Subject: Robot car for our children's building courses

Hello,

We run building and programming courses for children, and need a small wooden robot car that the side boards of our track steer and that films the drive from its tail. The children build it themselves, then program it. We need about 50 a year.

The track is a flat, dry indoor floor with side boards 60 mm high. When the car runs square into a board it must notice, stop and back off. It should go no faster than 0.5 m/s, so that a child can catch it. It runs on 6 V from ordinary cells, draws about 1.5 W and has to last a five-hour course day on one set.

Our lessons use the Arduino Uno R3 board (68.6 x 53.4 mm), and its USB lead must plug in with the car closed. The cameras weigh up to 200 g and have the usual 1/4-20 UNC tripod socket. They should pan, and tilt 30 degrees each way.

Ready to run, with camera, the car must fit a shelf box of 350 x 180 x 200 mm and weigh less than 900 g.

Children are not gentle. Someone will lean on the tail with 50 N, the nose will take bumps of 80 N, and the car will be pushed along the floor at 1 m/s, switched on or off. Their glue joints can be a millimetre out, and the drive must still turn freely. Our helpers want to take out a damaged drive with a screwdriver during a break.

Families pay for the material, so please aim for 120 euros a car without the camera. We have no money for tooling.

Kind regards,
The course workshop

---

**What the brief comes to**

The cases that size the car are 80 N backwards on the nose, 50 N down on the tail, a hand push at 1 m/s, and a 2 N camera on a tall mount. A course day takes 1.5 W x 5 h = 7.5 Wh. Below, y runs back from the front of the box and z up from its underside.

**1. The board steers, so nothing on the car does**

A steered front axle needs a servo, a linkage and wall sensors, all paid for by families. I fix both axles and let the board push the nose round. The front wheels are bare beech, 40 mm across, so that they slide sideways.

With an estimated third of 6.8 N on the front, and friction of 0.4 for wood and 0.7 for rubber, turning takes (2.2 x 0.4 x 178 + 4.6 x 0.7 x 56.5) / 256 = 1.3 N at the nose. Rubber in front would raise that.

**2. Meeting the board at any angle**

A 40 mm beech roller lies on top of a pointed pine nose and leads its tip by 7 mm. It runs 39 to 45 mm above the floor, below the top of the 60 mm boards.

A 2 mm spring-steel wire along each side keeps the wheels off the board. At about 5 to 38 degrees the wire's front knee touches first and slides along; at steeper angles the roller does. Rollers at all four corners would do the same job with three more pivots. The wires set the width at 158 mm and pass 4 mm behind the tyres.

The 80 N bump bends the roller's 4 mm screw at the nose: 80 x 3.8 / 6.28 = 48 MPa, and its steel yields above 200. At the nose's glued face the bending is 80 x 17.5 / 7056 = 0.2 MPa; wood glue holds more than 1 even on end grain.

**3. A box as wide as the controller is long**

The controller lies across the front bay, so its USB socket looks out through a window in the right side. Lengthwise, the socket would face the nose or the cells. The board needs 68.6 mm; the box is 72 mm inside and 80 outside.

The walls are 4 mm plywood with 2 mm rebates, which show a child where each piece goes. The floor is 8 mm, because the drive's screws bite 7.5 mm into it. One screw and a hooked batten hold the lid. It ends 3 mm short of the deck, since a wide gap there would let fingers reach the turning gears.

**4. Slow enough to catch**

A 130-size motor turns at 11,500 rpm on 6 V. Gears of 8 to 48, 12 to 48 and 12 to 50 teeth give 100 to 1, so 115 rpm on 62 mm tyres is 0.37 m/s. Leaving out the middle stage would give about 1.5 m/s.

Stalled behind its fuse, the motor gives 2.8 mN m x 100 x 0.73 = 0.2 N m at the axle, or 0.2 / 0.0125 = 16 N on the last teeth. Stock acetal gears, whose teeth yield near 0.64 / 0.0125 = 51 N, carry that dry and need no tooling. A hand push loads them more, so the last gear is 5 mm wide.

**5. A drive that ignores the children's glue**

Axle bushes in the plywood sides would shorten the axle's overhang, but glue would then decide whether it turns. Instead, two aluminium plates 25 mm apart hold motor, gears and axle as one unit. Two dowels 65 mm apart locate it under the floor, and three screws hold it.

The price is a long overhang. With 50 N on the middle of the deck each tyre carries about 27 N, the left one 44.75 mm from its bush: 27 x 44.75 / 5.96 = 203 MPa in the 3.93 mm steel axle, which yields near 400.

**6. Noticing a square hit**

Feelers on the nose would take every bump. A 0.1 ohm shunt reads the motor's current instead, and 0.35 A for a second means blocked.

That current is roughly 0.2 x 0.35 / 0.69 = 0.10 N m, or 3.3 N at the tyres. The rear wheels then carry about 5.4 N, so the tyres need a grip of 0.61. A limit of 0.45 A would need 4.2 / 5.6 = 0.75, and at the 0.7 assumed above they would spin first.

**7. Power and leads**

Four AA cells hold about 9 Wh. A step-up module gives the controller 7.5 V as they sag. The motor driver plugs onto the controller as a shield. Six leads end in two plugs of different sizes, so they cannot be swapped, and those to the tail run along the left wall, away from the gears. A slide switch in the tail cuts off the cells.

**8. A camera on a 4 mm deck**

A bought action-camera mount gives tilt, and a tripod screw gives pan. At 30 degrees a 200 g camera pulls 2 N x 35 mm = 0.07 N m on the hinge; the clamp should hold about 0.3, to be tested. The hand's 50 N over the 72 mm span bends a 40 mm strip of deck to 900 / 107 = 8 MPa; birch plywood bears over 40 along its face grain, which must run across the car.

**Making, at 50 a year without moulds**

- Sides, cheeks, floor, lid, deck and tail board: routed plywood, inside corners of at least 2.5 mm radius.
- Front block, batten, lid blocks and skid: sawn pine strip, drilled or rebated where needed. Nose: routed pine.
- Roller and wheels: routed beech. Each rear wheel is two glued discs around an O-ring tyre.
- Wires: bent, coppered spring steel.
- Gear plates: laser-cut and bent 1.5 mm aluminium 5052-H32, bearing holes reamed.
- Axle and layshafts: turned free-cutting steel.
- Board spacers: acetal. Driver board: FR4.
- Bought: gears, motor, bushes, collars, pillars, controller, cell holder, switch, mount, screws.

**Assembly**

1. Put the threaded insert into the front block; glue and screw on the nose.
2. Press the dowels into the floor and join it to the block. Add the sides with their lid blocks and cheeks, then tail board and deck; drive the brads.
3. Bolt on the mount; fit switch and cell holder. Tip the controller in, USB first, and plug on the driver.
4. Build the drive on the bench, wheels included. Lift it in from below, fit three screws and push in the plugs.
5. Fit front wheels and wires, glue the skid to the tail board, then fit roller and cells.
6. Hook the lid's batten under the lid blocks, screw the lid down and mount the camera.

For service, the lid screw frees the lid over cells and plugs. With the motor's plug pulled and its leads out of their clip, three screws release the drive.

**Check against the brief**

- Size: met, 314 x 158 x 179 mm of 350 x 180 x 200, with a compact camera upright and facing forwards.
- Mass: estimated at 690 g; a cautious tally gives 785 g, or 825 g with the heaviest camera. To be weighed.
- Speed: met, 0.37 m/s free at 6 V and 0.40 on fresh cells of 1.6 V each, below 0.5.
- Five hours at 1.5 W: 7.5 of about 9 Wh; to be tested.
- Controller, USB and tripod thread: met; a USB plug up to 13 mm high passes over the wire.
- Pan and 30 degrees of tilt: met; the clamp's hold is to be tested.
- Steering by 60 mm boards: heights met; turning to be tested.
- Noticing a square hit: in doubt, to be tested. With the model's 160 g camera the limit of 0.35 A needs a grip of 0.61 (3.3 / 5.4), provided that driving along a board draws less. A 100 g camera takes 0.7 N off the rear wheels and needs 0.70 (3.3 / 4.7), which is all that is assumed, so the final limit must be set by trial with the lightest camera in use. The driver can stop and reverse the motor, but the controller's program for backing off isn't shown and has to be written.
- 50 N on the tail: deck and axle have margin with the hand at the middle, over the axle. More than about 8 mm behind the axle (2.2 x 178 / 50), the same hand lifts the nose, so a skid behind the tail board, 4.5 mm off the floor, stops the car at 8 degrees. Four glue joints can lower it by 4 mm, and it still clears the floor. Three can raise it by 3 mm: a hand on the deck's rear edge then presses 8 mm behind the skid's edge, and its 50 x 8 = 400 N mm stays below the car's own 6.8 x 78 = 530 N mm. A hand on the deck's side edge puts 45 N on one tyre and 45 x 44.75 / 5.96 = 338 MPa in the axle, still below 400; that and the glue joints are to be tested.
- 80 N on the nose: roller screw and nose joint have margin; the glued box is to be tested.
- Push at 1 m/s: an estimated 0.53 N m switched on, and less switched off, against teeth that yield near 0.64. Thin margin, to be tested; if the teeth give, the last pair of gears must be wider.
- Joints 1 mm out: met by sums except at the tail board, to be tested. Three joints lie between floor and tail board, so the last gear clears that board by 3.15 mm; all three out the same way would use up 3 mm. The parts' own tolerances have to fit into the 0.15 mm left, and must be added up before release; if they don't fit, the tail board must move back. The axle has 3 mm to the tail cheeks, which two joints can shift, and 1.5 mm to the sides, which one can. The last gear's hub has 1.4 mm to the right wall. Only one joint can bring that wall in, since floor and tail board are housed in both walls and hold them apart.
- Drive out with a screwdriver: met by layout; the time is to be tested.
- Built by the children: not shown; the press fits and the soldering must be tried with them, or supplied ready-made.
- 120 euros: not costed; the parts list must be priced for 50 cars before release. Stock gears, an O-ring for a tyre, no steering and no moulds serve it.

Two weak spots remain, the second by choice. The gears have no cover inside the box, and the car cannot turn when it is square to a board. With the lid off, fingers can reach the turning gears, and when the car is picked up they can reach the last one from below. Safe gears are therefore a need still missed: the drive needs a screwed-on cover that comes out with it, and its clearances have to be worked out.

The model that follows doesn't have this cover yet; release waits for it.

design.py (build123d, millimetres) builds the pieces and their assembly, and ends with product, the parts list, where each made piece names the folder of its shop programs. Its other words: bodies: what moves as one, the first standing still; joins: how the copies of a body hold; joints: a tree, each at 0 in the pose drawn; holds_by: the pair that keeps a setting, or hand, or load; stops: copies that meet at the end of a range; couples: gears, screws, belts and cables; rolls: how it runs on the floor; cables: drawn only; order: each copy with the way it comes from, and how far; show: about six seconds of the product at work; along: threaded on before the wire is fixed; carries: the load of its use; yearly: how many are made in a year; spec: the ratings, loads, sizes and flows of such a product; turn: leaves its place by turning; drives: what moves each axis; tools: tool points with their payload. Part 1 of 2:

FILE: design.py
"""A plywood robot car that is steered by the track's side boards and films from its tail."""

from math import acos, asin, atan2, cos, degrees, hypot, pi, radians, sin, tan

from build123d import *


# Places on the car: x across, y back from the front of the box, z up from its underside.

# Box: floor, blocks and tail are housed in rebates in the sides, and the tail in the deck.
PLY = 4
BOX_W = 80
REBATE = PLY / 2
INSIDE_W = BOX_W - 2 * PLY
HOUSED_W = INSIDE_W + 2 * REBATE
FLOOR_T = 8
FRONT_H, BONNET_H, TAIL_H = 28, 44, 53
BONNET_L, SIDE_L, BOX_L = 104, 182.5, 208  # the tail board stands more than 3 behind the last gear
DECK_FROM, DECK_L = 159, 54
DECK_TOP = TAIL_H + PLY
SLOPE = degrees(atan2(BONNET_H - FRONT_H, BONNET_L))
FRONT_BLOCK_L = 16
TAIL_T, TAIL_POST_W, TAIL_NOTCH, MORTISE_PLAY = 6, 30, (18, 12), 0.2  # the notches vent the motor and clear the mount's nut
TAIL_Y = BOX_L - TAIL_T / 2
AXLE_NOTCH = (8.5, 17.5)  # open below, 3 clear of the axle behind and above
LAP_L, LAP_FROM = 8, AXLE_NOTCH[1]  # the tail cheek's half lap on the side
DRIVE_BAY = (13.5, 143)  # the floor is cut away right of and behind this corner
FLOOR_WINDOW = (54, 20)  # saves weight under the cell holder and under the controller
ROUTED_R, RUN_OUT = 2.5, 6  # inside corners, and how far a rebate runs on past an edge
BRAD_D, BRAD_L, BRAD_PILOT = 1.2, 12, 1
FLOOR_BRADS, LID_BLOCK_BRAD = [(85, FLOOR_T / 2), (21, FLOOR_T / 2)], (98, 35.5)
TAIL_BRADS = [(TAIL_Y, 7), (TAIL_Y, 22)]
DECK_BRADS = [((BOX_W - PLY) / 2, 167), (10, TAIL_Y)]

# Lid: its batten slides under the undercut of two blocks, and one screw in an insert keeps it there.
LID_L, LID_SCREW_AT, LID_BRAD_X, LID_BRAD_AT = 158, 8, 24, 87.5  # it ends 3 short of the deck, to keep fingers out
HOOK_AT, HOOK_ANGLE, HOOK_PLAY = 90.5, 30, 0.2
BATTEN_FROM, BATTEN_H, BATTEN_PLAY = 82, 9, 0.8
LID_BLOCK_TO, LID_BLOCK_H, LID_BLOCK_L, LID_BLOCK_BEVEL = 104.5, 11, 12, 1.5
LID_SCREW_L, LID_SCREW_HEAD = 12, 5.6  # M3
INSERT_D, INSERT_L, INSERT_PILOT, INSERT_PILOT_DEPTH = 5, 8, 4, 10

# Nose and roller
NOSE_L, NOSE_W, NOSE_TIP_W, NOSE_SHANK, NOSE_BEVEL = 83, 54, 3, 10, 3
NOSE_FLANK = degrees(atan2((NOSE_W - NOSE_TIP_W) / 2, NOSE_L - NOSE_SHANK))
NOSE_SCREW_X, NOSE_SCREW_Z, NOSE_SCREW_D, NOSE_SCREW_L = 10, 18, 3.5, 35
SPARE_HOLES_Y, SPARE_HOLE_DEPTH = (-11, -45), 8
ROLLER_D, ROLLER_T, ROLLER_Y = 40, 5.5, -70

# Pilot and clearance holes, by the screw's diameter
PILOT = {2.2: 1.6, 2.5: 1.8, 2.9: 2.1, 3.5: 2.4, 4: 2.8}
CLEAR = {2: 2.2, 2.2: 2.4, 2.5: 2.7, 2.9: 3.2, 3: 3.2, 3.5: 3.8, 4: 4.1}
FRONT_PILOT_DEPTH, NOSE_PILOT_DEPTH, ROLLER_PILOT_DEPTH = 28, 21, 24

# The roller and the front wheels turn on brass sleeves, which their screws clamp tight between two washers.
PIVOT_D, ROLLER_SCREW_L, WHEEL_SCREW_L, PLAIN_SHARE, PIVOT_SEAT = 4, 30, 40, 0.4, 5
PIVOT_SLEEVE_D, PIVOT_SLEEVE_BORE, PIVOT_BORE, END_PLAY = 6, 4.3, 6.4, 0.5
WASHER_T, WIDE_WASHER_T, SMALL_WASHER_T, RAIL_WASHER_T = 0.8, 1, 0.5, 0.8

# Wheels
FRONT_AXLE, REAR_AXLE = (8, 7), (186, 12.5)
FRONT_WHEEL_D, FRONT_WHEEL_T = 40, 12
RECESS_D, RECESS_DEPTH = 10, 3.5
WHEEL_SLEEVE_X, WHEEL_SLEEVE_L = BOX_W / 2 + WIDE_WASHER_T, FRONT_WHEEL_T - RECESS_DEPTH + END_PLAY
FRONT_WHEEL_X = WHEEL_SLEEVE_X + END_PLAY / 2
FRONT_SCREW_X = WHEEL_SLEEVE_X + WHEEL_SLEEVE_L + WASHER_T
DISC_D, DISC_T, WHEEL_EDGE_R = 60, 9, 1
DISC_BORE, DISC_BLIND, WOOD_LEAD_IN = 3.6, 5.5, 0.5
DISC_HUB_D, DISC_HOLLOW_D, DISC_HOLLOW = 16, 46, 5  # the glued faces are hollowed, to save weight
TYRE_BORE, TYRE_CORD = 54, 4  # an O-ring of 50 x 4, drawn stretched by 8%
REAR_WHEEL_X = 47.5

# The car stands nose-down on its unequal wheels.
_run, _rise = REAR_AXLE[0] - FRONT_AXLE[0], REAR_AXLE[1] - FRONT_AXLE[1]
RAKE = asin((TYRE_BORE / 2 + TYRE_CORD - FRONT_WHEEL_D / 2) / hypot(_run, _rise)) - atan2(_rise, _run)
CAR = Location((0, 0, FRONT_WHEEL_D / 2 - FRONT_AXLE[0] * sin(RAKE) - FRONT_AXLE[1] * cos(RAKE)), (degrees(RAKE), 0, 0))
LID = Location((0, 0, FRONT_H), (SLOPE, 0, 0))

# Rails: each is set in epoxy in the nose by a long slanting leg, runs round the rear wheel and ends in a groove in the tail.
# One screw and washer clamp both ends there.
RAIL_D, RAIL_BEND_R, RAIL_Z = 2, 4, REAR_AXLE[1]
RAIL_ROOT_Y, RAIL_STANDOFF = -57, 3.5
RAIL_HOLE_D, RAIL_LEG, RAIL_SLANT, RAIL_DIP = 2.1, 25, 55, 6  # the legs cross in the nose, one above the other
RAIL_OUT = Vector(0, -1).rotate(Axis.X, -RAIL_DIP).rotate(Axis.Z, RAIL_SLANT)
RAIL_ROOT = Vector(NOSE_TIP_W / 2 + (NOSE_L + RAIL_ROOT_Y) * tan(radians(NOSE_FLANK)), RAIL_ROOT_Y, -RAIL_STANDOFF * RAIL_OUT.Z)
RAIL_GROOVE_Z, RAIL_GROOVE_DEPTH = 2.6, 0.8  # above and below the screw
RAIL_END_Y, RAIL_LOOP_Y = BOX_L + RAIL_D / 2 - RAIL_GROOVE_DEPTH, 222
RAIL_PATH = [RAIL_ROOT - RAIL_OUT * RAIL_LEG, RAIL_ROOT + RAIL_OUT * RAIL_STANDOFF, Vector(62, -21), Vector(78, 180), Vector(71, RAIL_LOOP_Y),
             Vector(46, RAIL_LOOP_Y), Vector(30, RAIL_END_Y, RAIL_GROOVE_Z), Vector(-12, RAIL_END_Y, RAIL_GROOVE_Z)]
RAIL_MOUTHS = [Plane((s * RAIL_ROOT.X, RAIL_ROOT.Y, RAIL_Z + s * RAIL_ROOT.Z), z_dir=(s * RAIL_OUT.X, RAIL_OUT.Y, s * RAIL_OUT.Z)) for s in (1, -1)]

# Gearbox: stock acetal gears of module 0.5 in a bent frame, 8 to 48, 12 to 48 and 12 to 50, 100 to 1 in all. They run dry.
# The two double gears turn on fixed layshafts and come off after an E-clip. The machine screws are set in thread lock.
# With axle and wheels it is one unit, located by two dowels, which three screws under the floor let out.
MODULE, SHIFT, BACKLASH, PRESSURE_ANGLE = 0.5, 0.3, 0.05, 20
MOTOR_TEETH, WHEEL_TEETH, PINION_TEETH, AXLE_TEETH = 8, 48, 12, 50
SLOW_ANGLE, FAST_ANGLE, MOTOR_ANGLE = 172, 150, 55  # from each axis to the next, beginning at the axle


def next_axis(at, teeth, angle):
    """The axis of a mating gear; teeth: those of both gears together."""
    return at[0] + MODULE * teeth / 2 * cos(radians(angle)), at[1] + MODULE * teeth / 2 * sin(radians(angle))


SLOW_SHAFT = next_axis(REAR_AXLE, AXLE_TEETH + PINION_TEETH, SLOW_ANGLE)
FAST_SHAFT = next_axis(SLOW_SHAFT, WHEEL_TEETH + PINION_TEETH, FAST_ANGLE)
MOTOR_AT = next_axis(FAST_SHAFT, WHEEL_TEETH + MOTOR_TEETH, MOTOR_ANGLE)
MOTOR_TURN = MOTOR_ANGLE - 90  # both of its screws lie clear of the gears
SHEET, BEND_R = 1.5, 1.5
BEND = SHEET + BEND_R
BRACKET_X, PILLAR_L, PILLAR_D = 8.5, 25, 6
CHEEK_X = BRACKET_X - PILLAR_L
PILLARS, PILLAR_THREAD = [(183.5, 33), (156, 6.5)], 8
GEARBOX_FRONT, PLATE_BOTTOM, PLATE_TOP, PLATE_L = 147, 12, 36, PILLAR_L - 0.5
FOOT_END = 180
CHEEK_BACK = [(FOOT_END, 6), (193, 6), (193, 16), (188, 24), (188, 37), (180, 42), (153, 42)]
CHEEK_R = 2
FOOT_W, FOOT_HOLE_AT, FOOT_SCREWS_Y, FOOT_DOWEL_Y = 20, 14, (157, 175), 166  # the bracket's foot
SOLE_W, SOLE_FROM, SOLE_TONGUE_W, SOLE_SCREW_Y, SOLE_DOWEL_Y = 23, 124, 17.5, 137, 129  # the cheek's, which shuts the gears' bay below
DOWEL_D, DOWEL_L, DOWEL_SEAT, DOWEL_HOLE = 3, 10, 2.9, 3.1
MOTOR_D, MOTOR_FLATS, MOTOR_L, MOTOR_SHAFT_D, MOTOR_SHAFT_L = 20, 15, 25, 2, 9.5  # 130 size
MOTOR_BOSS_D, MOTOR_SEAT_D, MOTOR_SCREW_PITCH, MOTOR_TAG_PITCH, MOTOR_TAG_L = 6.15, 6.2, 12.3, 15, 4.5
MOTOR_KNURL_D, MOTOR_PINION_L, MOTOR_ROOM = 2.03, 7, 0.5  # the pinion is flush with the shaft's end, and passes the seat
GEAR_BORE, GEAR_WHEEL_T, GEAR_L, GEAR_PLAY, GEAR_GAP = 3.05, 2, 8, 0.3, 0.7
LAY_BODY_D, LAY_HOLE, LAY_SEAT_D, LAY_SPIGOT_D, LAY_SPIGOT_L, LAY_D = 5, 4, 4.03, 3.97, 2, 2.98
LAY_GROOVE_D, LAY_GROOVE_W, LAY_TIP_L = 2.3, 0.65, 1.4  # DIN 6799 groove
FAST_SHOULDER = SHEET + 1.2  # where each gear's journal begins, from the cheek's inner face
SLOW_SHOULDER = FAST_SHOULDER + GEAR_WHEEL_T + GEAR_GAP
AXLE_GEAR_T, AXLE_HUB_D, AXLE_HUB_L, SET_SCREW_L = 5, 14, 5, 5
AXLE_HOLE, AXLE_D, AXLE_END_D, AXLE_END_L, AXLE_FLAT, AXLE_FLAT_L = 4, 3.93, 3.7, 14, 1.5, 6
BUSH_SEAT, BUSH_D, BUSH_L, BUSH_FLANGE_D, BUSH_FLANGE_T = 5.5, 5.56, 4, 9.5, 0.75
COLLAR_D, COLLAR_L, COLLAR_PLAY = 9, 5, 0.1
LEAD_IN = 0.3
AXLE_GEAR_X = CHEEK_X - SLOW_SHOULDER - GEAR_WHEEL_T - GEAR_GAP
SET_SCREW_X = AXLE_GEAR_X - AXLE_GEAR_T - AXLE_HUB_L / 2
FOOT_X, SOLE_X = BRACKET_X + FOOT_HOLE_AT, CHEEK_X - FOOT_HOLE_AT
DRIVE_SCREWS = [*[(FOOT_X, y) for y in FOOT_SCREWS_Y], (SOLE_X, SOLE_SCREW_Y)]
DOWELS = [(FOOT_X, FOOT_DOWEL_Y), (SOLE_X, SOLE_DOWEL_Y)]

# Electrics: the controller lies across the front bay with the driver plugged onto it, the cells behind them
HOLDER_W, HOLDER_L, HOLDER_H, HOLDER_WALL, HOLDER_Y = 63, 58, 16, 1.5, 106  # for four IEC R6 cells
CELL_D, CELL_L, CELL_PITCH, CELL_BAY = 14.3, 50.3, 15, 14.6
CELL_Z = HOLDER_WALL + CELL_D / 2
CELL_GAP = HOLDER_L - 2 * HOLDER_WALL - CELL_L
STRIP_T, STRIP_W, BUTTON_H, TAG_H, EYELET_D = 0.3, 6, 0.7, 10, 2.5
CELLS_X = [(1.5 - k) * CELL_PITCH for k in range(4)]
HOLDER_SCREWS = [(-15, -18), (15, 18)]
PCB_T, STANDOFF_D, STANDOFF_L = 1.6, 5, 5
BOARD_Z = FLOOR_T + STANDOFF_L
UNO_L, UNO_W, UNO_CORNER = 68.6, 53.4, (-33.5, 20)  # Arduino Uno format; its USB socket looks out through the right side
UNO_HOLES = [(14, 2.5), (15.2, 50.8), (66, 7.6), (66, 35.6)]
USB_AT, JACK_AT, PORT_H = (-6.3, 38.1), (-1.8, 7.6), 11
PORT_Z = BOARD_Z + PCB_T + PORT_H / 2
USB_WINDOW, JACK_RELIEF = (15, 14.5), (13, 9)  # room for the controller to be tipped in
PIN_PITCH, HEADER_H, PIN_STRIP_H = 2.54, 8.5, 2.5
UNO_STRIPS = {"power": (27.94, 2.54, 8), "analog": (50.8, 2.54, 6), "high": (18.8, 50.8, 10), "low": (45.72, 50.8, 8)}  # first pin, row, ways; the uneven gaps key the driver
DRIVER_FROM, DRIVER_TO, DRIVER_R = 15, 66, 1.5  # along the controller
DRIVER_Z = PCB_T + HEADER_H + PIN_STRIP_H
XH_PITCH, XH_W, XH_H, XH_PLUG_H, XH_BACK, XH_PINS_AT = 2.5, 5.75, 7, 9.8, 4.5, 2.2  # JST XH, side entry
BATTERY_SOCKET, MOTOR_SOCKET = (42, 30), (55.5, 30)  # of 4 and 2 ways: neither plug fits the other's socket
STEP_UP_AT, STEP_UP_W, STEP_UP_L = (32, 22), 8.1, 13.1
HORN_D, HORN_H, HORN_AT = 14, 7, (25, 39)
SWITCH_Z, SWITCH_SCREW_X, SWITCH_WINDOW, SWITCH_TRAVEL, SWITCH_PLATE_T = 32, 14, (19, 11), 4, 0.8
SWITCH_DEPTH, SWITCH_LUG_L, SWITCH_LUG_X = 7, 4, 2.5
CLIP_AT, CLIP_L = (146, 16), 6

# Camera mount, action-camera standard: fingers 3 thick and 15 across, M5
MOUNT_Y, MOUNT_W, MOUNT_L, MOUNT_END_L, MOUNT_T = 193, 76, 40, 20, 4
MOUNT_BOLTS = [(24, -10), (-24, 10)]
SHOE_W, SHOE_L, SHOE_H, SLIDE_W, SLIDE_T, SPINE_W, SPINE_H = 36, 26, 5, 28, 3, 22, 6
PRONG_FROM, PRONG_GAP = -22, 12
FINGER_T, FINGER_D, HINGE_HOLE = 3, 15, 5.3
HINGE_Y, HINGE_Z = 199, 77
NUT_BOSS = 2
TILT = 80  # all that the hinge can do; 30 each way is of use
SLEEVE_D, SLEEVE_L, KNOB_D, KNOB_L, THUMB_SHANK = 9, 25, 19, 13, 21
LEASH_D, LEASH_X = 3.6, 15
PLATFORM_Y, PLATFORM_Z, PLATFORM_T = 10, 22, 3.5
TRIPOD_D, TRIPOD_PITCH, TRIPOD_HOLE, TRIPOD_ENGAGED = 6.35, 1.27, 6.6, 4.5  # 1/4-20 UNC
THUMB_WHEEL_D, THUMB_WHEEL_T = 17, 4

# Camera, from its tripod socket
CAMERA_LEFT, CAMERA_RIGHT, CAMERA_FRONT, CAMERA_BACK, CAMERA_H, GRIP_FRONT = -46, 45, -11, 13, 59, -14.5
LENS_AT, LENS_FRONT, LENS_WINDOW = (22, 21.5), 23, (17, 13)
FLASH_AT, FLASH = (1, 49), (14, 6)
SCREEN_AT, SCREEN = (13, 30), (52, 40)
TOP_PANEL_AT, TOP_PANEL = (0, 1), (80, 11)
SHUTTER_X, POWER_BUTTON_X, SHUTTER_RING = -28, -4, (19, 9.4)

BOTH = (1, -1)  # the car's left, then its right
UP = (Align.CENTER, Align.CENTER, Align.MIN)
DOWN = (Align.CENTER, Align.CENTER, Align.MAX)


def across(x, y=0, z=0, way=1, turn=0):
    """A place whose z runs across the car; its x points to the tail, turned up by turn."""
    return Location(Plane((x, y, z), (0, cos(radians(turn)), sin(radians(turn))), (way, 0, 0)))


def facing(point, normal):
    """A place whose z points along the car or upright; its x runs across."""
    return Location(Plane(point, (1, 0, 0), normal))


def corners_at(sketch, points):
    return [v for v in sketch.vertices() if any(hypot(v.X - x, v.Y - y) < 0.01 for x, y in points)]


def lead_in(part, bore):
    """The two mouths of a bore."""
    return part.edges().filter_by(GeomType.CIRCLE).filter_by(lambda e: abs(e.radius - bore / 2) < 0.001 and e.is_closed)


def on_uno(u, v):
    return UNO_CORNER[0] + u, UNO_CORNER[1] + v


def hook_at(depth):
    """A point of the lid blocks' undercut, along the lid and so far below it."""
    return HOOK_AT + depth * tan(radians(HOOK_ANGLE)), -depth


# Holes in the floor: place, diameter, depth
BOARD_POSTS = [on_uno(*hole) for hole in UNO_HOLES]
FLOOR_PILOTS = (
    [((x, HOLDER_Y + y), PILOT[2.5], 7) for x, y in HOLDER_SCREWS]
    + [(at, PILOT[2.2], 7) for at in BOARD_POSTS]
    + [(at, PILOT[2.9], FLOOR_T) for at in DRIVE_SCREWS]
    + [(at, DOWEL_SEAT, FLOOR_T) for at in DOWELS]
)
FLOOR_WINDOWS = [(0, HOLDER_Y), on_uno(UNO_L / 2, UNO_W / 2)]


# ---------------------------------------------------------------- woodwork
# Sides and tail cheeks lie with their inner faces up; hand is 1 on the left, where they are mirrored, and -1 on the right.


def side_rebates(hand):
    """Seats of the floor and front block, the lid block and the tail cheek's lap; on the right also the relief for the power jack."""
    floor_end = SIDE_L + RUN_OUT if hand > 0 else DRIVE_BAY[1] + ROUTED_R
    with BuildSketch() as hook:
        Polygon(hook_at(-RUN_OUT), hook_at(LID_BLOCK_H), (LID_BLOCK_TO + RUN_OUT, -LID_BLOCK_H), (LID_BLOCK_TO + RUN_OUT, RUN_OUT), align=None)
        fillet(corners_at(hook, [hook_at(LID_BLOCK_H), (LID_BLOCK_TO + RUN_OUT, -LID_BLOCK_H)]), ROUTED_R)
    with BuildSketch() as rebates:
        Polygon((-RUN_OUT, -RUN_OUT), (floor_end, -RUN_OUT), (floor_end, FLOOR_T), (FRONT_BLOCK_L, FLOOR_T),
                (FRONT_BLOCK_L, FRONT_H + RUN_OUT), (-RUN_OUT, FRONT_H + RUN_OUT), align=None)
        with Locations((SIDE_L - LAP_L, LAP_FROM)):
            Rectangle(LAP_L + RUN_OUT, TAIL_H - LAP_FROM + RUN_OUT, align=Align.MIN)
        fillet(corners_at(rebates, [(floor_end, FLOOR_T), (SIDE_L - LAP_L, LAP_FROM)]), ROUTED_R)
        with Locations(Location((0, FRONT_H), SLOPE)):
            add(hook.sketch)
        if hand < 0:
            with Locations((on_uno(*JACK_AT)[1], PORT_Z - 1)):
                RectangleRounded(*JACK_RELIEF, ROUTED_R, align=(Align.CENTER, Align.MIN))
    return rebates.sketch


def side_outline():
    slope_end = (TAIL_H - FRONT_H) * BONNET_L / (BONNET_H - FRONT_H)
    with BuildSketch() as outline:
        Polygon((0, 0), (SIDE_L, 0), (SIDE_L, TAIL_H), (slope_end, TAIL_H), (0, FRONT_H), align=None)
    return outline.sketch


def side(hand):
    outline, rebates = side_outline(), side_rebates(hand)
    with BuildPart() as part:
        with BuildSketch():
            add(outline)
            with Locations(FRONT_AXLE):
                Circle(CLEAR[PIVOT_D] / 2, mode=Mode.SUBTRACT)
            with Locations(*FLOOR_BRADS, LID_BLOCK_BRAD):
                Circle(BRAD_PILOT / 2, mode=Mode.SUBTRACT)
            if hand < 0:
                with Locations((on_uno(*USB_AT)[1], PORT_Z)):
                    RectangleRounded(*USB_WINDOW, ROUTED_R, mode=Mode.SUBTRACT)
        extrude(amount=PLY)
        with BuildSketch(Plane.XY.offset(PLY)):
            add(rebates)
        extrude(amount=-REBATE, mode=Mode.SUBTRACT)
        if hand > 0:
            mirror(about=Plane.XZ, mode=Mode.REPLACE)
    return part.part


def make_left_side():
    return side(1)


def make_right_side():
    return side(-1)


def cheek_outline():
    notch = (SIDE_L + AXLE_NOTCH[0], AXLE_NOTCH[1])
    with BuildSketch() as outline:
        Polygon((notch[0], 0), (BOX_L, 0), (BOX_L, TAIL_H), (SIDE_L - LAP_L, TAIL_H), (SIDE_L - LAP_L, LAP_FROM), notch, align=None)
        fillet(corners_at(outline, [notch, (SIDE_L - LAP_L, LAP_FROM)]), ROUTED_R)
    return outline.sketch


def cheek_rebate(start, end):
    """A rebate over the tail cheek's whole height."""
    with BuildSketch() as rebate:
        with Locations((start, -RUN_OUT)):
            Rectangle(end - start, TAIL_H + 2 * RUN_OUT, align=Align.MIN)
    return rebate.sketch


TAIL_SEAT, LAP_SEAT = (BOX_L - TAIL_T, BOX_L + RUN_OUT), (SIDE_L - LAP_L - ROUTED_R, SIDE_L)


def tail_cheek(hand):
    outline, seat, lap = cheek_outline(), cheek_rebate(*TAIL_SEAT), cheek_rebate(*LAP_SEAT)
    with BuildPart() as cheek:
        extrude(outline, PLY, dir=(0, 0, 1))
        extrude(lap, PLY - REBATE, dir=(0, 0, 1), mode=Mode.SUBTRACT)
        with BuildSketch(Plane.XY.offset(PLY)):
            add(seat)
        extrude(amount=-REBATE, mode=Mode.SUBTRACT)
        with Locations(TAIL_BRADS):
            Hole(BRAD_PILOT / 2)
        if hand > 0:
            mirror(about=Plane.XZ, mode=Mode.REPLACE)
    return cheek.part


def make_left_tail_cheek():
    return tail_cheek(1)


def make_right_tail_cheek():
    return tail_cheek(-1)


def make_floor():
    half = HOUSED_W / 2
    with BuildPart() as floor:
        with BuildSketch() as plan:
            Polygon((-half, FRONT_BLOCK_L), (half, FRONT_BLOCK_L), (half, SIDE_L), (DRIVE_BAY[0], SIDE_L), DRIVE_BAY, (-half, DRIVE_BAY[1]), align=None)
            fillet(corners_at(plan, [DRIVE_BAY]), ROUTED_R)
            with Locations(FLOOR_WINDOWS):
                RectangleRounded(*FLOOR_WINDOW, 2 * ROUTED_R, mode=Mode.SUBTRACT)
        extrude(amount=FLOOR_T)
        for at, pilot, depth in FLOOR_PILOTS:
            with Locations((*at, FLOOR_T)):
                Hole(pilot / 2, depth)
    return floor.part


def make_lid():
    with BuildPart() as lid:
        Box(BOX_W, LID_L, PLY, align=(Align.CENTER, Align.MIN, Align.MIN))
        with Locations((0, LID_SCREW_AT, PLY)):
            CounterSinkHole(CLEAR[3] / 2, LID_SCREW_HEAD / 2, counter_sink_angle=90)
        with Locations([(s * LID_BRAD_X, LID_BRAD_AT, PLY) for s in BOTH]):
            Hole(BRAD_PILOT / 2)
    return lid.part


# The deck lies with its underside up, so its y runs forward.
DECK_BOLT_HOLES = [(x, DECK_FROM - MOUNT_Y - y) for x, y in MOUNT_BOLTS]
DECK_BRAD_HOLES = [(s * x, DECK_FROM - y) for x, y in DECK_BRADS for s in BOTH]


def deck_mortise():
    with BuildSketch() as mortise:
        with Locations((0, DECK_FROM - TAIL_Y)):
            RectangleRounded(TAIL_POST_W + 2 * ROUTED_R - 1, TAIL_T + MORTISE_PLAY, ROUTED_R)
    return mortise.sketch


def make_deck():
    mortise = deck_mortise()
    with BuildPart() as deck:
        Box(BOX_W, DECK_L, PLY, align=(Align.CENTER, Align.MAX, Align.MIN))
        with BuildSketch(Plane.XY.offset(PLY)):
            add(mortise)
        extrude(amount=-REBATE, mode=Mode.SUBTRACT)
        with Locations(DECK_BOLT_HOLES):
            Hole(CLEAR[3] / 2)
        with Locations(DECK_BRAD_HOLES):
            Hole(BRAD_PILOT / 2)
    return deck.part


def strip(section, length):
    """A length of planed strip, along x."""
    with BuildPart() as part:
        with BuildSketch(Plane.YZ):
            Polygon(*section, align=None)
        extrude(amount=length / 2, both=True)
    return part.part


BATTEN_SECTION = [(BATTEN_FROM, -BATTEN_H), *[(u - HOOK_PLAY, w) for u, w in (hook_at(BATTEN_H), hook_at(0))], (BATTEN_FROM, 0)]
LID_BLOCK_SECTION = [hook_at(0), hook_at(LID_BLOCK_H - LID_BLOCK_BEVEL), (hook_at(LID_BLOCK_H)[0] + LID_BLOCK_BEVEL, -LID_BLOCK_H),
                     (LID_BLOCK_TO, -LID_BLOCK_H), (LID_BLOCK_TO, 0)]
LID_BLOCK_PILOT = (LID.inverse() * Pos(LID_BLOCK_L / 2, *LID_BLOCK_BRAD)).position


def make_lid_batten():
    return strip(BATTEN_SECTION, INSIDE_W - BATTEN_PLAY)


# The skid lies under and behind the tail board, below the rails' washer; its rear edge is 4.5 off the floor.
SKID_W, SKID_END, SKID_TOP, SKID_FRONT_Z, SKID_REAR_Z = 30, 220, 7, -10, -15
SKID_SECTION = [(BOX_L - TAIL_T, 0), (BOX_L - TAIL_T, SKID_FRONT_Z), (SKID_END, SKID_REAR_Z), (SKID_END, SKID_TOP), (BOX_L, SKID_TOP), (BOX_L, 0)]


def make_skid():
    return strip(SKID_SECTION, SKID_W)


def make_lid_block():
    blank = strip(LID_BLOCK_SECTION, LID_BLOCK_L)
    with BuildPart() as block:
        add(blank)
        with Locations(across(*LID_BLOCK_PILOT)):
            Hole(BRAD_PILOT / 2)
    return block.part


FRONT_BLOCK_SECTION = [(0, 0), (FRONT_BLOCK_L, 0), (FRONT_BLOCK_L, FRONT_H + FRONT_BLOCK_L * tan(radians(SLOPE))), (0, FRONT_H)]


def make_front_block():
    blank = strip(FRONT_BLOCK_SECTION, HOUSED_W)
    with BuildPart() as block:
        add(blank)
        with Locations([across(s * HOUSED_W / 2, *FRONT_AXLE, s) for s in BOTH]):
            Cylinder(PILOT[PIVOT_D] / 2, FRONT_PILOT_DEPTH, align=DOWN, mode=Mode.SUBTRACT)
            Cylinder(CLEAR[PIVOT_D] / 2, PIVOT_SEAT, align=DOWN, mode=Mode.SUBTRACT)
        with Locations(LID * Pos(0, LID_SCREW_AT)):
            Hole(INSERT_PILOT / 2, INSERT_PILOT_DEPTH)
        with Locations([facing((s * NOSE_SCREW_X, FRONT_BLOCK_L, NOSE_SCREW_Z), (0, 1, 0)) for s in BOTH]):
            CounterSinkHole(CLEAR[NOSE_SCREW_D] / 2, NOSE_SCREW_D, counter_sink_angle=90)
    return block.part


def make_tail_board():
    """Its rear face is on top."""
    post, floor = TAIL_POST_W / 2, TAIL_H - TAIL_NOTCH[1]
    notch = [(post + TAIL_NOTCH[0], floor), (post, floor)]
    half = [(HOUSED_W / 2, 0), (HOUSED_W / 2, TAIL_H), (notch[0][0], TAIL_H), *notch, (post, TAIL_H + REBATE)]
    with BuildPart() as board:
        with BuildSketch() as outline:
            Polygon(*half, *[(-x, y) for x, y in reversed(half)], align=None)
            fillet(corners_at(outline, [(s * x, y) for x, y in notch for s in BOTH]), ROUTED_R)
            with Locations((0, SWITCH_Z)):
                RectangleRounded(*SWITCH_WINDOW, ROUTED_R, mode=Mode.SUBTRACT)
                with GridLocations(2 * SWITCH_SCREW_X, 0, 2, 1):
                    Circle(PILOT[2.2] / 2, mode=Mode.SUBTRACT)
            with Locations((0, RAIL_Z)):
                Circle(PILOT[2.9] / 2, mode=Mode.SUBTRACT)
        extrude(amount=TAIL_T)
        with Locations([across(0, RAIL_Z + s * RAIL_GROOVE_Z, TAIL_T + RAIL_D / 2 - RAIL_GROOVE_DEPTH) for s in BOTH]):
            Cylinder(RAIL_D / 2, BOX_W, mode=Mode.SUBTRACT)
    return board.part


def make_nose():
    half = [(NOSE_TIP_W / 2, -NOSE_L), (NOSE_W / 2, -NOSE_SHANK), (NOSE_W / 2, 0)]
    with BuildPart() as nose:
        with BuildSketch():
            Polygon(*half, *[(-x, y) for x, y in reversed(half)], align=None)
        extrude(amount=FRONT_H)
        with BuildSketch(Plane.XZ):
            with Locations([(s * NOSE_W / 2, FRONT_H) for s in BOTH]):
                RegularPolygon(NOSE_BEVEL, 4)
        extrude(amount=NOSE_L, mode=Mode.SUBTRACT)
        with Locations((0, ROLLER_Y, FRONT_H)):
            Hole(PILOT[PIVOT_D] / 2, ROLLER_PILOT_DEPTH)
            Hole(CLEAR[PIVOT_D] / 2, PIVOT_SEAT)
        with Locations([(0, y, FRONT_H) for y in SPARE_HOLES_Y]):
            Hole(PILOT[3.5] / 2, SPARE_HOLE_DEPTH)
        with Locations([facing((s * NOSE_SCREW_X, 0, NOSE_SCREW_Z), (0, 1, 0)) for s in BOTH]):
            Hole(PILOT[3.5] / 2, NOSE_PILOT_DEPTH)
        with Locations(RAIL_MOUTHS):
            Hole(RAIL_HOLE_D / 2, RAIL_LEG)
    return nose.part


def make_roller():
    with BuildPart() as roller:
        Cylinder(ROLLER_D / 2, ROLLER_T, align=UP)
        fillet(roller.edges().filter_by(GeomType.CIRCLE), WHEEL_EDGE_R)
        Hole(PIVOT_BORE / 2)
        chamfer(lead_in(roller, PIVOT_BORE), LEAD_IN)
    return roller.part


def make_front_wheel():
    with BuildPart() as wheel:
        Cylinder(FRONT_WHEEL_D / 2, FRONT_WHEEL_T, align=UP)
        fillet(wheel.edges().filter_by(GeomType.CIRCLE), WHEEL_EDGE_R)
        with Locations((0, 0, FRONT_WHEEL_T)):
            CounterBoreHole(PIVOT_BORE / 2, RECESS_D / 2, RECESS_DEPTH)
        chamfer(lead_in(wheel, PIVOT_BORE), LEAD_IN)
    return wheel.part


def rear_disc(bore_depth):
    """Half a rear wheel; the face with half the tyre's groove is on top."""
    with BuildPart() as disc:
        Cylinder(DISC_D / 2, DISC_T, align=UP)
        fillet(disc.edges().sort_by(Axis.Z)[0], WHEEL_EDGE_R)
        with BuildSketch(Plane.XZ):
            with Locations((TYRE_BORE / 2 + TYRE_CORD, DISC_T)):
                SlotOverall(2 * TYRE_CORD, TYRE_CORD)
        revolve(mode=Mode.SUBTRACT)
        with BuildSketch(Plane.XY.offset(DISC_T)):
            Circle(DISC_HOLLOW_D / 2)
            Circle(DISC_HUB_D / 2, mode=Mode.SUBTRACT)
        extrude(amount=-DISC_HOLLOW, mode=Mode.SUBTRACT)
        with Locations((0, 0, DISC_T)):
            Hole(DISC_BORE / 2, bore_depth)
        chamfer(lead_in(disc, DISC_BORE).filter_by(lambda e: round(e.arc_center.Z, 2) in (0, DISC_T)), WOOD_LEAD_IN)
    return disc.part


def make_inner_disc():
    return rear_disc(DISC_T)


def make_outer_disc():
    return rear_disc(DISC_BLIND)


def make_rail():
    with BuildPart() as rail:
        with BuildLine() as path:
            FilletPolyline(*RAIL_PATH, radius=RAIL_BEND_R)
        with BuildSketch(Plane(RAIL_PATH[0], z_dir=RAIL_OUT)):
            Circle(RAIL_D / 2)
        sweep(path=path.wire())
    return rail.part


# ---------------------------------------------------------------- gearbox


def layshaft(shoulder):
    """Its body spaces the frame's plates; the seat is pressed into the cheek, and the spigot locates the bracket."""
    groove = shoulder + GEAR_L + GEAR_PLAY
    with BuildPart() as shaft:
        Cylinder(LAY_D / 2, groove + LAY_GROOVE_W + LAY_TIP_L, align=UP)
        Cylinder(LAY_SEAT_D / 2, shoulder, align=UP)
        Cylinder(LAY_SPIGOT_D / 2, PILLAR_L + LAY_SPIGOT_L, align=DOWN)
        ends = shaft.edges().filter_by(GeomType.CIRCLE).sort_by(Axis.Z)
        chamfer([ends[0], ends[-1]], LEAD_IN)
        chamfer(lead_in(shaft, LAY_SEAT_D).sort_by(Axis.Z)[-1], LEAD_IN / 2)
        Cylinder(LAY_BODY_D / 2, PILLAR_L, align=DOWN)
        with BuildSketch(Plane.XZ):
            with Locations((LAY_GROOVE_D / 2, groove)):
                Rectangle(1, LAY_GROOVE_W, align=Align.MIN)
        revolve(mode=Mode.SUBTRACT)
    return shaft.part


def make_fast_layshaft():
    return layshaft(FAST_SHOULDER)


def make_slow_layshaft():
    return layshaft(SLOW_SHOULDER)


def make_rear_axle():
    with BuildPart() as axle:
        Cylinder(AXLE_END_D / 2, 2 * (REAR_WHEEL_X + AXLE_END_L))  # knurled ends
        chamfer(axle.edges().filter_by(GeomType.CIRCLE), LEAD_IN)
        Cylinder(AXLE_D / 2, 2 * REAR_WHEEL_X)
        with Locations((AXLE_FLAT, 0, SET_SCREW_X)):
            Box(1, AXLE_D, AXLE_FLAT_L, align=(Align.MIN, Align.CENTER, Align.CENTER), mode=Mode.SUBTRACT)
    return axle.part


def sleeve(outside, bore, length):
    with BuildPart() as ring:
        Cylinder(outside / 2, length, align=UP)
        Hole(bore / 2)
    return ring.part


def make_board_spacer():
    return sleeve(STANDOFF_D, CLEAR[2.2], STANDOFF_L)


SHAFT_HOLES = [(FAST_SHAFT, LAY_HOLE), (SLOW_SHAFT, LAY_HOLE), (REAR_AXLE, BUSH_SEAT)]
MOTOR_SCREWS = [tuple(Vector(MOTOR_AT) + Vector(s * MOTOR_SCREW_PITCH / 2, 0).rotate(Axis.Z, MOTOR_TURN))[:2] for s in BOTH]

# Where the bends begin, and the relief between the bracket's two; both feet lie under the floor.
PLATE_ROOT, FOOT_ROOT = GEARBOX_FRONT + BEND, BEND_R
RELIEF = (PLATE_ROOT + SHEET, PLATE_BOTTOM)


def flange_section(plane, length):
    """A quarter bend and its leg: it leaves the origin along x and turns toward y."""
    with BuildSketch(plane) as section:
        with Locations((0, BEND)):
            Circle(BEND)
            Circle(BEND_R, mode=Mode.SUBTRACT)
        Rectangle(BEND, BEND, align=Align.MIN, mode=Mode.INTERSECT)
        with Locations((BEND_R, BEND)):
            Rectangle(SHEET, length - BEND, align=Align.MIN)
    return section.sketch


def cheek_web():
    """The upright part of the gear cheek, without its reamed holes."""
    with BuildSketch() as web:
        Polygon((GEARBOX_FRONT, FOOT_ROOT), (FOOT_END, FOOT_ROOT), *CHEEK_BACK, (GEARBOX_FRONT, PLATE_TOP), align=None)
        fillet(corners_at(web, CHEEK_BACK[1:]), CHEEK_R)
        with Locations(PILLARS):
            Circle(CLEAR[3] / 2, mode=Mode.SUBTRACT)
        with Locations(MOTOR_SCREWS):
            Circle(CLEAR[2] / 2, mode=Mode.SUBTRACT)
    return web.sketch


def make_gear_cheek():
    web = cheek_web()
    sole = flange_section(Plane((GEARBOX_FRONT, FOOT_ROOT, SHEET), (0, -1, 0), (1, 0, 0)), SOLE_W)
    with BuildPart() as cheek:
        extrude(web, SHEET, dir=(0, 0, 1))
        extrude(sole, FOOT_END - GEARBOX_FRONT, dir=(1, 0, 0))
        with Locations((SOLE_FROM, -SHEET, SHEET - SOLE_W)):
            Box(GEARBOX_FRONT - SOLE_FROM, SHEET, SOLE_TONGUE_W, align=Align.MIN)
        fillet(cheek.edges().filter_by(Axis.Y).filter_by(lambda e: e.center().Z < -BEND).filter_by(lambda e: abs(e.center().X - GEARBOX_FRONT) > 1), CHEEK_R)
        for at, d in SHAFT_HOLES + [(MOTOR_AT, MOTOR_SEAT_D)]:
            with Locations((*at, SHEET)):
                CounterSinkHole(d / 2, d / 2 + LEAD_IN, SHEET, 90)
        with Locations(facing((SOLE_SCREW_Y, 0, SHEET - FOOT_HOLE_AT), (0, 1, 0))):
            Hole(CLEAR[2.9] / 2, SHEET)
        with Locations(facing((SOLE_DOWEL_Y, 0, SHEET - FOOT_HOLE_AT), (0, 1, 0))):
            CounterSinkHole(DOWEL_HOLE / 2, DOWEL_HOLE / 2 + LEAD_IN, SHEET, 90)
    return cheek.part


def bracket_web():
    """The upright part of the gear bracket, without its reamed holes. The motor lifts out through its notch."""
    with BuildSketch() as web:
        Polygon((PLATE_ROOT, RELIEF[1]), RELIEF, (RELIEF[0], FOOT_ROOT), (FOOT_END, FOOT_ROOT),
                *CHEEK_BACK, (RELIEF[0], PLATE_TOP), (PLATE_ROOT, PLATE_TOP), align=None)
        fillet(corners_at(web, CHEEK_BACK[1:]), CHEEK_R)
        with Locations(Location(MOTOR_AT, MOTOR_TURN) * Pos(0, -MOTOR_FLATS / 2 - MOTOR_ROOM)):
            RectangleRounded(MOTOR_D + 2 * MOTOR_ROOM, 2 * MOTOR_D, MOTOR_D / 4, align=(Align.CENTER, Align.MIN), mode=Mode.SUBTRACT)
        with Locations(PILLARS):
            Circle(CLEAR[3] / 2, mode=Mode.SUBTRACT)
    return web.sketch


def make_gear_bracket():
    web = bracket_web()
    plate = flange_section(Plane((PLATE_ROOT, PLATE_TOP, SHEET), (-1, 0, 0), (0, -1, 0)), SHEET + PLATE_L)
    foot = flange_section(Plane((FOOT_END, FOOT_ROOT, 0), (0, -1, 0), (-1, 0, 0)), FOOT_W)
    with BuildPart() as bracket:
        extrude(web, SHEET, dir=(0, 0, 1))
        extrude(plate, PLATE_TOP - RELIEF[1], dir=(0, -1, 0))
        extrude(foot, FOOT_END - RELIEF[0], dir=(-1, 0, 0))
        for at, d in SHAFT_HOLES:
            with Locations(facing((*at, 0), (0, 0, -1))):
                CounterSinkHole(d / 2, d / 2 + LEAD_IN, SHEET, 90)
        with Locations([facing((y, 0, FOOT_HOLE_AT), (0, 1, 0)) for y in FOOT_SCREWS_Y]):
            Hole(CLEAR[2.9] / 2, SHEET)
        with Locations(facing((FOOT_DOWEL_Y, 0, FOOT_HOLE_AT), (0, 1, 0))):
            CounterSinkHole(DOWEL_HOLE / 2, DOWEL_HOLE / 2 + LEAD_IN, SHEET, 90)
    return bracket.part


def make_driver_board():
    """A shield: it has the controller's origin and axes."""
    with BuildPart() as board:
        with BuildSketch():
            with Locations((DRIVER_FROM, 0)):
                RectangleRounded(DRIVER_TO - DRIVER_FROM, UNO_W, DRIVER_R, align=Align.MIN)
        extrude(amount=PCB_T)
    return board.part


# ---------------------------------------------------------------- bought: gears, bushes and pillars


def tip_diameter(teeth, shift):
    return MODULE * (teeth + 2 + 2 * shift)


def gear_outline(teeth, shift):
    """Involute teeth; the first is centred on x."""
    pitch, angle = MODULE * teeth / 2, radians(PRESSURE_ANGLE)
    base, tip = pitch * cos(angle), tip_diameter(teeth, shift) / 2
    root = tip - 2.25 * MODULE
    thick = MODULE * (pi / 2 + 2 * shift * tan(angle)) - BACKLASH

    def flank(r, side, k):
        roll = acos(min(base / r, 1))
        a = 2 * pi * k / teeth + side * (thick / (2 * pitch) + tan(angle) - angle - tan(roll) + roll)
        return r * cos(a), r * sin(a)

    start = max(base, root)
    with BuildSketch() as outline:
        with BuildLine():
            for k in range(teeth):
                for side in (-1, 1):
                    ThreePointArc([flank(r, side, k) for r in (start, (start + tip) / 2, tip)])
                    if root < base:
                        Line(flank(root, side, k), flank(base, side, k))
                RadiusArc(flank(tip, -1, k), flank(tip, 1, k), -tip)
                RadiusArc(flank(root, 1, k), flank(root, -1, k + 1), -root)
        make_face()
    return outline.sketch


def make_motor_pinion():
    teeth = gear_outline(MOTOR_TEETH, SHIFT)
    with BuildPart() as gear:
        extrude(teeth, MOTOR_PINION_L, dir=(0, 0, 1))
        Hole(MOTOR_SHAFT_D / 2)
        chamfer(lead_in(gear, MOTOR_SHAFT_D), LEAD_IN)
    return gear.part


def make_double_gear():
    wheel, pinion = gear_outline(WHEEL_TEETH, -SHIFT), gear_outline(PINION_TEETH, SHIFT)
    with BuildPart() as gear:
        extrude(wheel, GEAR_WHEEL_T, dir=(0, 0, 1))
        extrude(pinion, GEAR_L, dir=(0, 0, 1))
        Hole(GEAR_BORE / 2)
        chamfer(lead_in(gear, GEAR_BORE), LEAD_IN / 2)
    return gear.part


def make_axle_gear():
    teeth = gear_outline(AXLE_TEETH, -SHIFT)
    with BuildPart() as gear:
        extrude(teeth, AXLE_GEAR_T, dir=(0, 0, 1))
        Cylinder(AXLE_HUB_D / 2, AXLE_GEAR_T + AXLE_HUB_L, align=UP)
        Hole(AXLE_HOLE / 2)
        chamfer(lead_in(gear, AXLE_HOLE), LEAD_IN)
        with Locations(across(0, 0, AXLE_GEAR_T + AXLE_HUB_L / 2)):
            Cylinder(3 / 2, AXLE_HUB_D / 2, align=UP, mode=Mode.SUBTRACT)  # M3
    return gear.part


def make_collar():
    with BuildPart() as collar:
        Cylinder(COLLAR_D / 2, COLLAR_L)
        Hole(AXLE_HOLE / 2)
        chamfer(collar.edges().filter_by(GeomType.CIRCLE), LEAD_IN)
        with Locations(across(0)):
            Cylinder(3 / 2, COLLAR_D / 2, align=UP, mode=Mode.SUBTRACT)  # M3
    return collar.part


def make_axle_bush():
    with BuildPart() as bush:
        Cylinder(BUSH_D / 2, BUSH_L, align=UP)
        chamfer(bush.edges().sort_by(Axis.Z)[-1], LEAD_IN)
        Cylinder(BUSH_FLANGE_D / 2, BUSH_FLANGE_T, align=UP)
        Hole(AXLE_HOLE / 2)
        chamfer(lead_in(bush, AXLE_HOLE), LEAD_IN)
    return bush.part


def make_pillar():
    with BuildPart() as pillar:
        Cylinder(PILLAR_D / 2, PILLAR_L, align=UP)
        chamfer(pillar.edges().filter_by(GeomType.CIRCLE), LEAD_IN)
        with Locations(Pos(0, 0, PILLAR_L), Rot(180, 0, 0)):
            Hole(3 / 2, PILLAR_THREAD)  # M3
    return pillar.part


# ---------------------------------------------------------------- bought: standard parts


def screw(d, length, head_d, head_h, point):
    """A cross-recessed screw: a pan head head_h high, or a countersunk one if that is 0."""
    head = [(head_d / 2, 0), (head_d / 2, 0.5 * head_h), (0.43 * head_d, 0.8 * head_h), (0.3 * head_d, head_h), (0, head_h)]
    neck = [(d / 2, 0), *head] if head_h else [(d / 2, (d - head_d) / 2), (head_d / 2, 0), (0, 0)]
    tip = 0.1 * d if point > d / 2 else d / 2 - point
    with BuildPart() as part:
        with BuildSketch(Plane.XZ):
            Polygon((0, -length), (tip, -length), (d / 2, point - length), *neck, align=None)
        revolve()
        with Locations(Pos(0, 0, head_h), Pos(0, 0, head_h) * Rot(0, 0, 90)):
            Box(0.5 * head_d, 0.2 * d, 0.4 * d, align=DOWN, mode=Mode.SUBTRACT)
    return part.part


def make_wood_screw(d, length):
    return screw(d, length, 2 * d, 0, 1.2 * d)


def make_tapping_screw(d, length):
    return screw(d, length, 1.9 * d, 0.83 * d, 0.8 * d)


def make_pivot_screw(length):
    return screw(PIVOT_D, length, 2 * PIVOT_D, 3.1, PIVOT_D)


def make_machine_screw(d, length):
    return screw(d, length, 5.6, 0.8 * d, 0.12 * d)


def make_lid_screw():
    return screw(3, LID_SCREW_L, LID_SCREW_HEAD, 0, 0.36)


def make_lid_insert():
    with BuildPart() as insert:
        Cylinder(INSERT_D / 2, INSERT_L, align=DOWN)
        chamfer(insert.edges().sort_by(Axis.Z)[0], 0.6)
        Hole(3 / 2)  # M3
        Box(INSERT_D, 0.8, 0.8, align=DOWN, mode=Mode.SUBTRACT)  # the driver's slot
    return insert.part


def make_motor_screw():
    with BuildPart() as part:
        Cylinder(1, 4, align=DOWN)
        chamfer(part.edges().sort_by(Axis.Z)[0], 0.24)
        Cylinder(1.9, 2, align=UP)
        with BuildSketch(Plane.XY.offset(2)):
            RegularPolygon(0.75, 6, major_radius=False)
        extrude(amount=-1, mode=Mode.SUBTRACT)
    return part.part


def make_dowel():
    with BuildPart() as dowel:
        Cylinder(DOWEL_D / 2, DOWEL_L, align=UP)
        chamfer(dowel.edges().filter_by(GeomType.CIRCLE), LEAD_IN)
    return dowel.part


def make_set_screw():
    with BuildPart() as part:
        Cylinder(1.5, SET_SCREW_L, align=DOWN)
        chamfer(part.edges().sort_by(Axis.Z)[0], 0.35)
        with BuildSketch():
            RegularPolygon(0.75, 6, major_radius=False)
        extrude(amount=-1.5, mode=Mode.SUBTRACT)
    return part.part


def make_lock_nut():
    with BuildPart() as nut:
        with BuildSketch():
            RegularPolygon(5.5 / 2, 6, major_radius=False)
        extrude(amount=2.4)
        Cylinder(2.6, 4, align=UP)
        Hole(1.5)
    return nut.part


def make_dome_nut():
    with BuildPart() as nut:
        with BuildSketch():
            RegularPolygon(4, 6, major_radius=False)
        extrude(amount=4)
        Cylinder(3.8, 6.2, align=UP)
        with Locations((0, 0, 6.2)):
            Sphere(3.8)
        Cylinder(2.5, 6, align=UP, mode=Mode.SUBTRACT)
    return nut.part


def make_e_clip():
    with BuildPart() as clip:
        with BuildSketch():
            Circle(3)
            Circle(LAY_GROOVE_D / 2, mode=Mode.SUBTRACT)
            Rectangle(3, 1.9, align=(Align.MIN, Align.CENTER), mode=Mode.SUBTRACT)
        extrude(amount=0.6)
    return clip.part


def make_brad():
    with BuildPart() as brad:
        with BuildSketch(Plane.XZ):
            Polygon((0, -BRAD_L), (BRAD_D / 2, 1.5 - BRAD_L), (BRAD_D / 2, -0.8), (1, 0), (0, 0), align=None)
        revolve()
    return brad.part


def make_tyre():
    with BuildPart() as tyre:
        Torus((TYRE_BORE + TYRE_CORD) / 2, TYRE_CORD / 2)
    return tyre.part


# ---------------------------------------------------------------- bought: motor and electrics


def make_motor():
    with BuildPart() as motor:
        with BuildSketch():
            Circle(MOTOR_D / 2)
            Rectangle(MOTOR_D, MOTOR_FLATS, mode=Mode.INTERSECT)
        extrude(amount=-MOTOR_L)
        fillet(motor.edges().group_by(Axis.Z)[-1], 0.8)
        Cylinder(MOTOR_BOSS_D / 2, 1.6, align=UP)
        with Locations((0, 0, -MOTOR_L)):
            Cylinder(5, 2, align=DOWN)
            with GridLocations(MOTOR_TAG_PITCH, 0, 2, 1):
                Box(2, 0.5, MOTOR_TAG_L, align=DOWN)
        Hole(MOTOR_SHAFT_D / 2 + 0.03)
        with GridLocations(MOTOR_SCREW_PITCH, 0, 2, 1):
            Cylinder(1, 3.5, align=DOWN, mode=Mode.SUBTRACT)  # M2
    return motor.part


def make_motor_rotor():
    with BuildPart() as rotor:
        with Locations((0, 0, MOTOR_SHAFT_L)):
            Cylinder(MOTOR_SHAFT_D / 2, MOTOR_SHAFT_L + MOTOR_L + 2.5, align=DOWN)
            Cylinder(MOTOR_KNURL_D / 2, MOTOR_PINION_L, align=DOWN)
        chamfer(rotor.edges().sort_by(Axis.Z)[-1], 0.2)
    return rotor.part


def make_cell():
    with BuildPart() as cell:
        Cylinder(CELL_D / 2, CELL_L - 1.2, align=UP)
        chamfer(cell.edges().filter_by(GeomType.CIRCLE), 0.4)
        Cylinder(2.55, CELL_L, align=UP)
    return cell.part

def make_cell_holder():
    with BuildPart() as holder:
        Box(HOLDER_W, HOLDER_L, HOLDER_H, align=UP)
        fillet(holder.edges().filter_by(Axis.Z), 1)
        with Locations((0, 0, HOLDER_WALL)):
            Box(HOLDER_W - 2 * HOLDER_WALL, HOLDER_L - 2 * HOLDER_WALL, HOLDER_H, align=UP, mode=Mode.SUBTRACT)
        with BuildSketch(Plane.XZ):  # the cradle that clips the cells
            Rectangle(HOLDER_W, CELL_Z + 3, align=(Align.CENTER, Align.MIN))
            with Locations((0, HOLDER_WALL + CELL_BAY / 2)), GridLocations(CELL_PITCH, 0, 4, 1):
                Circle(CELL_BAY / 2, mode=Mode.SUBTRACT)
        extrude(amount=10, both=True)
        with Locations([facing((x, s * HOLDER_L / 2, CELL_Z), (0, s, 0)) for x in CELLS_X for s in BOTH]):
            Hole(EYELET_D / 2, HOLDER_WALL)
        with Locations([(x, y, HOLDER_WALL) for x, y in HOLDER_SCREWS]):
            CounterSinkHole(CLEAR[2.5] / 2, 2.5, counter_sink_angle=90)
    return holder.part


def holder_contact(buttons, coils, tag):
    """A strip riveted to the holder's end wall, with buttons for the cells' plus ends and coils for their minus ends."""
    with BuildPart() as contact:
        with BuildSketch():
            SlotOverall(STRIP_W + 2 + CELL_PITCH * (not tag), STRIP_W)
            if tag:
                Rectangle(2.5, TAG_H, align=(Align.CENTER, Align.MIN))
        extrude(amount=STRIP_T)
        for x in buttons:
            with Locations((x, 0)):
                Cylinder(2.5, BUTTON_H, align=UP)
        for x in coils:
            with Locations((x, 0)):
                Cone(2.8, 2.2, CELL_GAP - BUTTON_H, align=UP)
        with Locations([(x, 0, -HOLDER_WALL) for x in buttons + coils]):
            Cylinder(EYELET_D / 2, HOLDER_WALL, align=UP)
            Cylinder(2, STRIP_T, align=DOWN)
    return contact.part


def make_holder_bridge():
    return holder_contact([CELL_PITCH / 2], [-CELL_PITCH / 2], False)


def make_holder_plus_tag():
    return holder_contact([0], [], True)


def make_holder_minus_tag():
    return holder_contact([], [0], True)


def make_controller():
    """The board's x runs from its USB end, its y from the power header's edge."""
    with BuildPart() as board:
        with BuildSketch():
            Polygon((0, 0), (66, 0), (66, 2.5), (UNO_L, 5), (UNO_L, 38), (66, 40.5), (66, 52), (64.5, UNO_W), (0, UNO_W), align=None)
            with Locations(UNO_HOLES):
                Circle(1.6, mode=Mode.SUBTRACT)
        extrude(amount=PCB_T)
        with Locations((0, 0, PCB_T)):
            with Locations((18.5, 9), (25.5, 9)):
                Cylinder(3.1, 5.5, align=UP)  # capacitors
            with Locations((7.5, 18)):
                Box(6.5, 6.5, 1.7, align=UP)  # regulator
            with Locations((20, 35)):
                Box(5, 5, 1, align=UP)  # USB bridge
            with Locations((6, 49)):
                Box(6, 6, 2.5, align=UP)  # reset button
                Cylinder(1.6, 3.8, align=UP)
        with BuildSketch(Plane.XY.offset(PCB_T)):
            with Locations((19, 26)):
                SlotOverall(11, 4.5)  # crystal
        extrude(amount=3.5)
    return board.part


def make_processor():
    with BuildPart() as chip:
        Box(35.5, 10, 4, align=UP)
        Box(34.5, 7, 7.5, align=UP)
    return chip.part


def make_usb_socket():
    with BuildPart() as socket:  # USB type B
        Box(16, 12, PORT_H, align=(Align.MIN, Align.CENTER, Align.MIN))
        with BuildSketch(Plane.YZ):
            with Locations((0, 5.8)):
                Rectangle(8.5, 7.8)
                Rectangle(5.6, 3.2, mode=Mode.SUBTRACT)
        extrude(amount=9, mode=Mode.SUBTRACT)
    return socket.part


def make_power_jack():
    with BuildPart() as jack:  # 5.5 x 2.1
        Box(3.5, 9, PORT_H, align=(Align.MIN, Align.CENTER, Align.MIN))
        Box(13.5, 9, 6.5, align=(Align.MIN, Align.CENTER, Align.MIN))
        with Locations(across(0, 0, 6.5)):
            Cylinder(4, 13.5, align=UP)
            Cylinder(3.1, 9, align=UP, mode=Mode.SUBTRACT)
            Cylinder(1, 10, align=UP)
    return jack.part


def pin_strip(ways, height, pins):
    """A socket strip, or the strip of pins that goes into it; the first way is on the origin."""
    with BuildPart() as part:
        with Locations((-PIN_PITCH / 2, 0)):
            Box(ways * PIN_PITCH, PIN_PITCH, height, align=(Align.MIN, Align.CENTER, Align.MIN))
        with Locations([(k * PIN_PITCH, 0, 0 if pins else height) for k in range(ways)]):
            Box(0.64, 0.64 if pins else 0.6, 5.5 if pins else 6.5, align=DOWN, mode=Mode.ADD if pins else Mode.SUBTRACT)
    return part.part


def make_xh_socket(ways):
    """Its mouth looks along z, and its +y face lies on the board."""
    with BuildPart() as socket:
        Box(ways * XH_PITCH + 2.4, XH_W, XH_H, align=UP)
        with GridLocations(ways * XH_PITCH + 1.4, 0, 2, 1):
            Box(1, XH_W, XH_BACK, align=DOWN)  # the cheeks beside the bent pins
        with Locations((0, 0, 2)):
            Box(ways * XH_PITCH + 0.7, 4.1, XH_H, align=UP, mode=Mode.SUBTRACT)
            Box(XH_PITCH, 3, XH_H, align=(Align.CENTER, Align.MAX, Align.MIN), mode=Mode.SUBTRACT)  # keyway
    return socket.part


def make_xh_plug(ways):
    with BuildPart() as plug:
        with Locations((0, 0, 2)):
            Box(ways * XH_PITCH + 0.74, 4.14, XH_PLUG_H - 2, align=UP)
            Box(XH_PITCH - 0.2, 2.8, XH_H - 2, align=(Align.CENTER, Align.MAX, Align.MIN))  # key
        with Locations((0, 0, XH_PLUG_H)):
            Box(ways * XH_PITCH + 2.3, 4.1, 1, align=DOWN)
    return plug.part


def make_step_up():
    """The converter module lies flat on a strip of three pins."""
    with BuildPart() as module:
        Box(PIN_PITCH, 3 * PIN_PITCH, PIN_STRIP_H, align=UP)
        with Locations((PIN_PITCH / 2, 0, PIN_STRIP_H)):
            Box(STEP_UP_L, STEP_UP_W, 1, align=(Align.MAX, Align.CENTER, Align.MIN))
        with Locations((-9, 1, PIN_STRIP_H + 1)):
            Box(4, 4, 2, align=UP)  # coil
        with Locations((-4.5, -1.5, PIN_STRIP_H + 1)):
            Box(2, 2, 1, align=UP)  # chip
    return module.part


def make_switch():
    with BuildPart() as switch:
        with BuildSketch():
            RectangleRounded(2 * SWITCH_SCREW_X + 7, 13, 2)
            with GridLocations(2 * SWITCH_SCREW_X, 0, 2, 1):
                Circle(CLEAR[2.2] / 2, mode=Mode.SUBTRACT)
        extrude(amount=SWITCH_PLATE_T)
        with BuildSketch():
            RectangleRounded(SWITCH_WINDOW[0] - 1, SWITCH_WINDOW[1] - 1, 2)
        extrude(amount=-SWITCH_DEPTH)
        with Locations((0, 0, -SWITCH_DEPTH)), GridLocations(2 * SWITCH_LUG_X, 0, 2, 1):
            Box(0.5, 2, SWITCH_LUG_L, align=DOWN)  # solder tags
        with Locations((0, 0, SWITCH_PLATE_T)):
            Box(5 + SWITCH_TRAVEL, 5.2, 4, align=DOWN, mode=Mode.SUBTRACT)
    return switch.part


def make_switch_slider():
    with BuildPart() as slider:
        with Locations((0, 0, SWITCH_PLATE_T - 3.9)):
            Box(5, 5, 10, align=UP)
        chamfer(slider.edges().group_by(Axis.Z)[-1], 0.5)
    return slider.part


def make_cable_clip():
    with BuildPart() as clip:
        with BuildSketch(Plane.YZ):
            with Locations((0, 3.5)):
                RectangleRounded(7, 6.6, 1.5)
                RectangleRounded(5.2, 4.8, 0.6, mode=Mode.SUBTRACT)
            Rectangle(11, 1, align=(Align.CENTER, Align.MIN))
            with Locations((3, 1.5)):
                Rectangle(2, 1, mode=Mode.SUBTRACT)  # the leads are pushed in here
        extrude(amount=CLIP_L / 2, both=True)
    return clip.part


def make_horn():
    with BuildPart() as horn:
        Cylinder(HORN_D / 2, HORN_H, align=UP)
        chamfer(horn.edges().sort_by(Axis.Z)[-1], 0.5)
        with Locations((0, 0, HORN_H)):
            Hole(1, 2)
    return horn.part
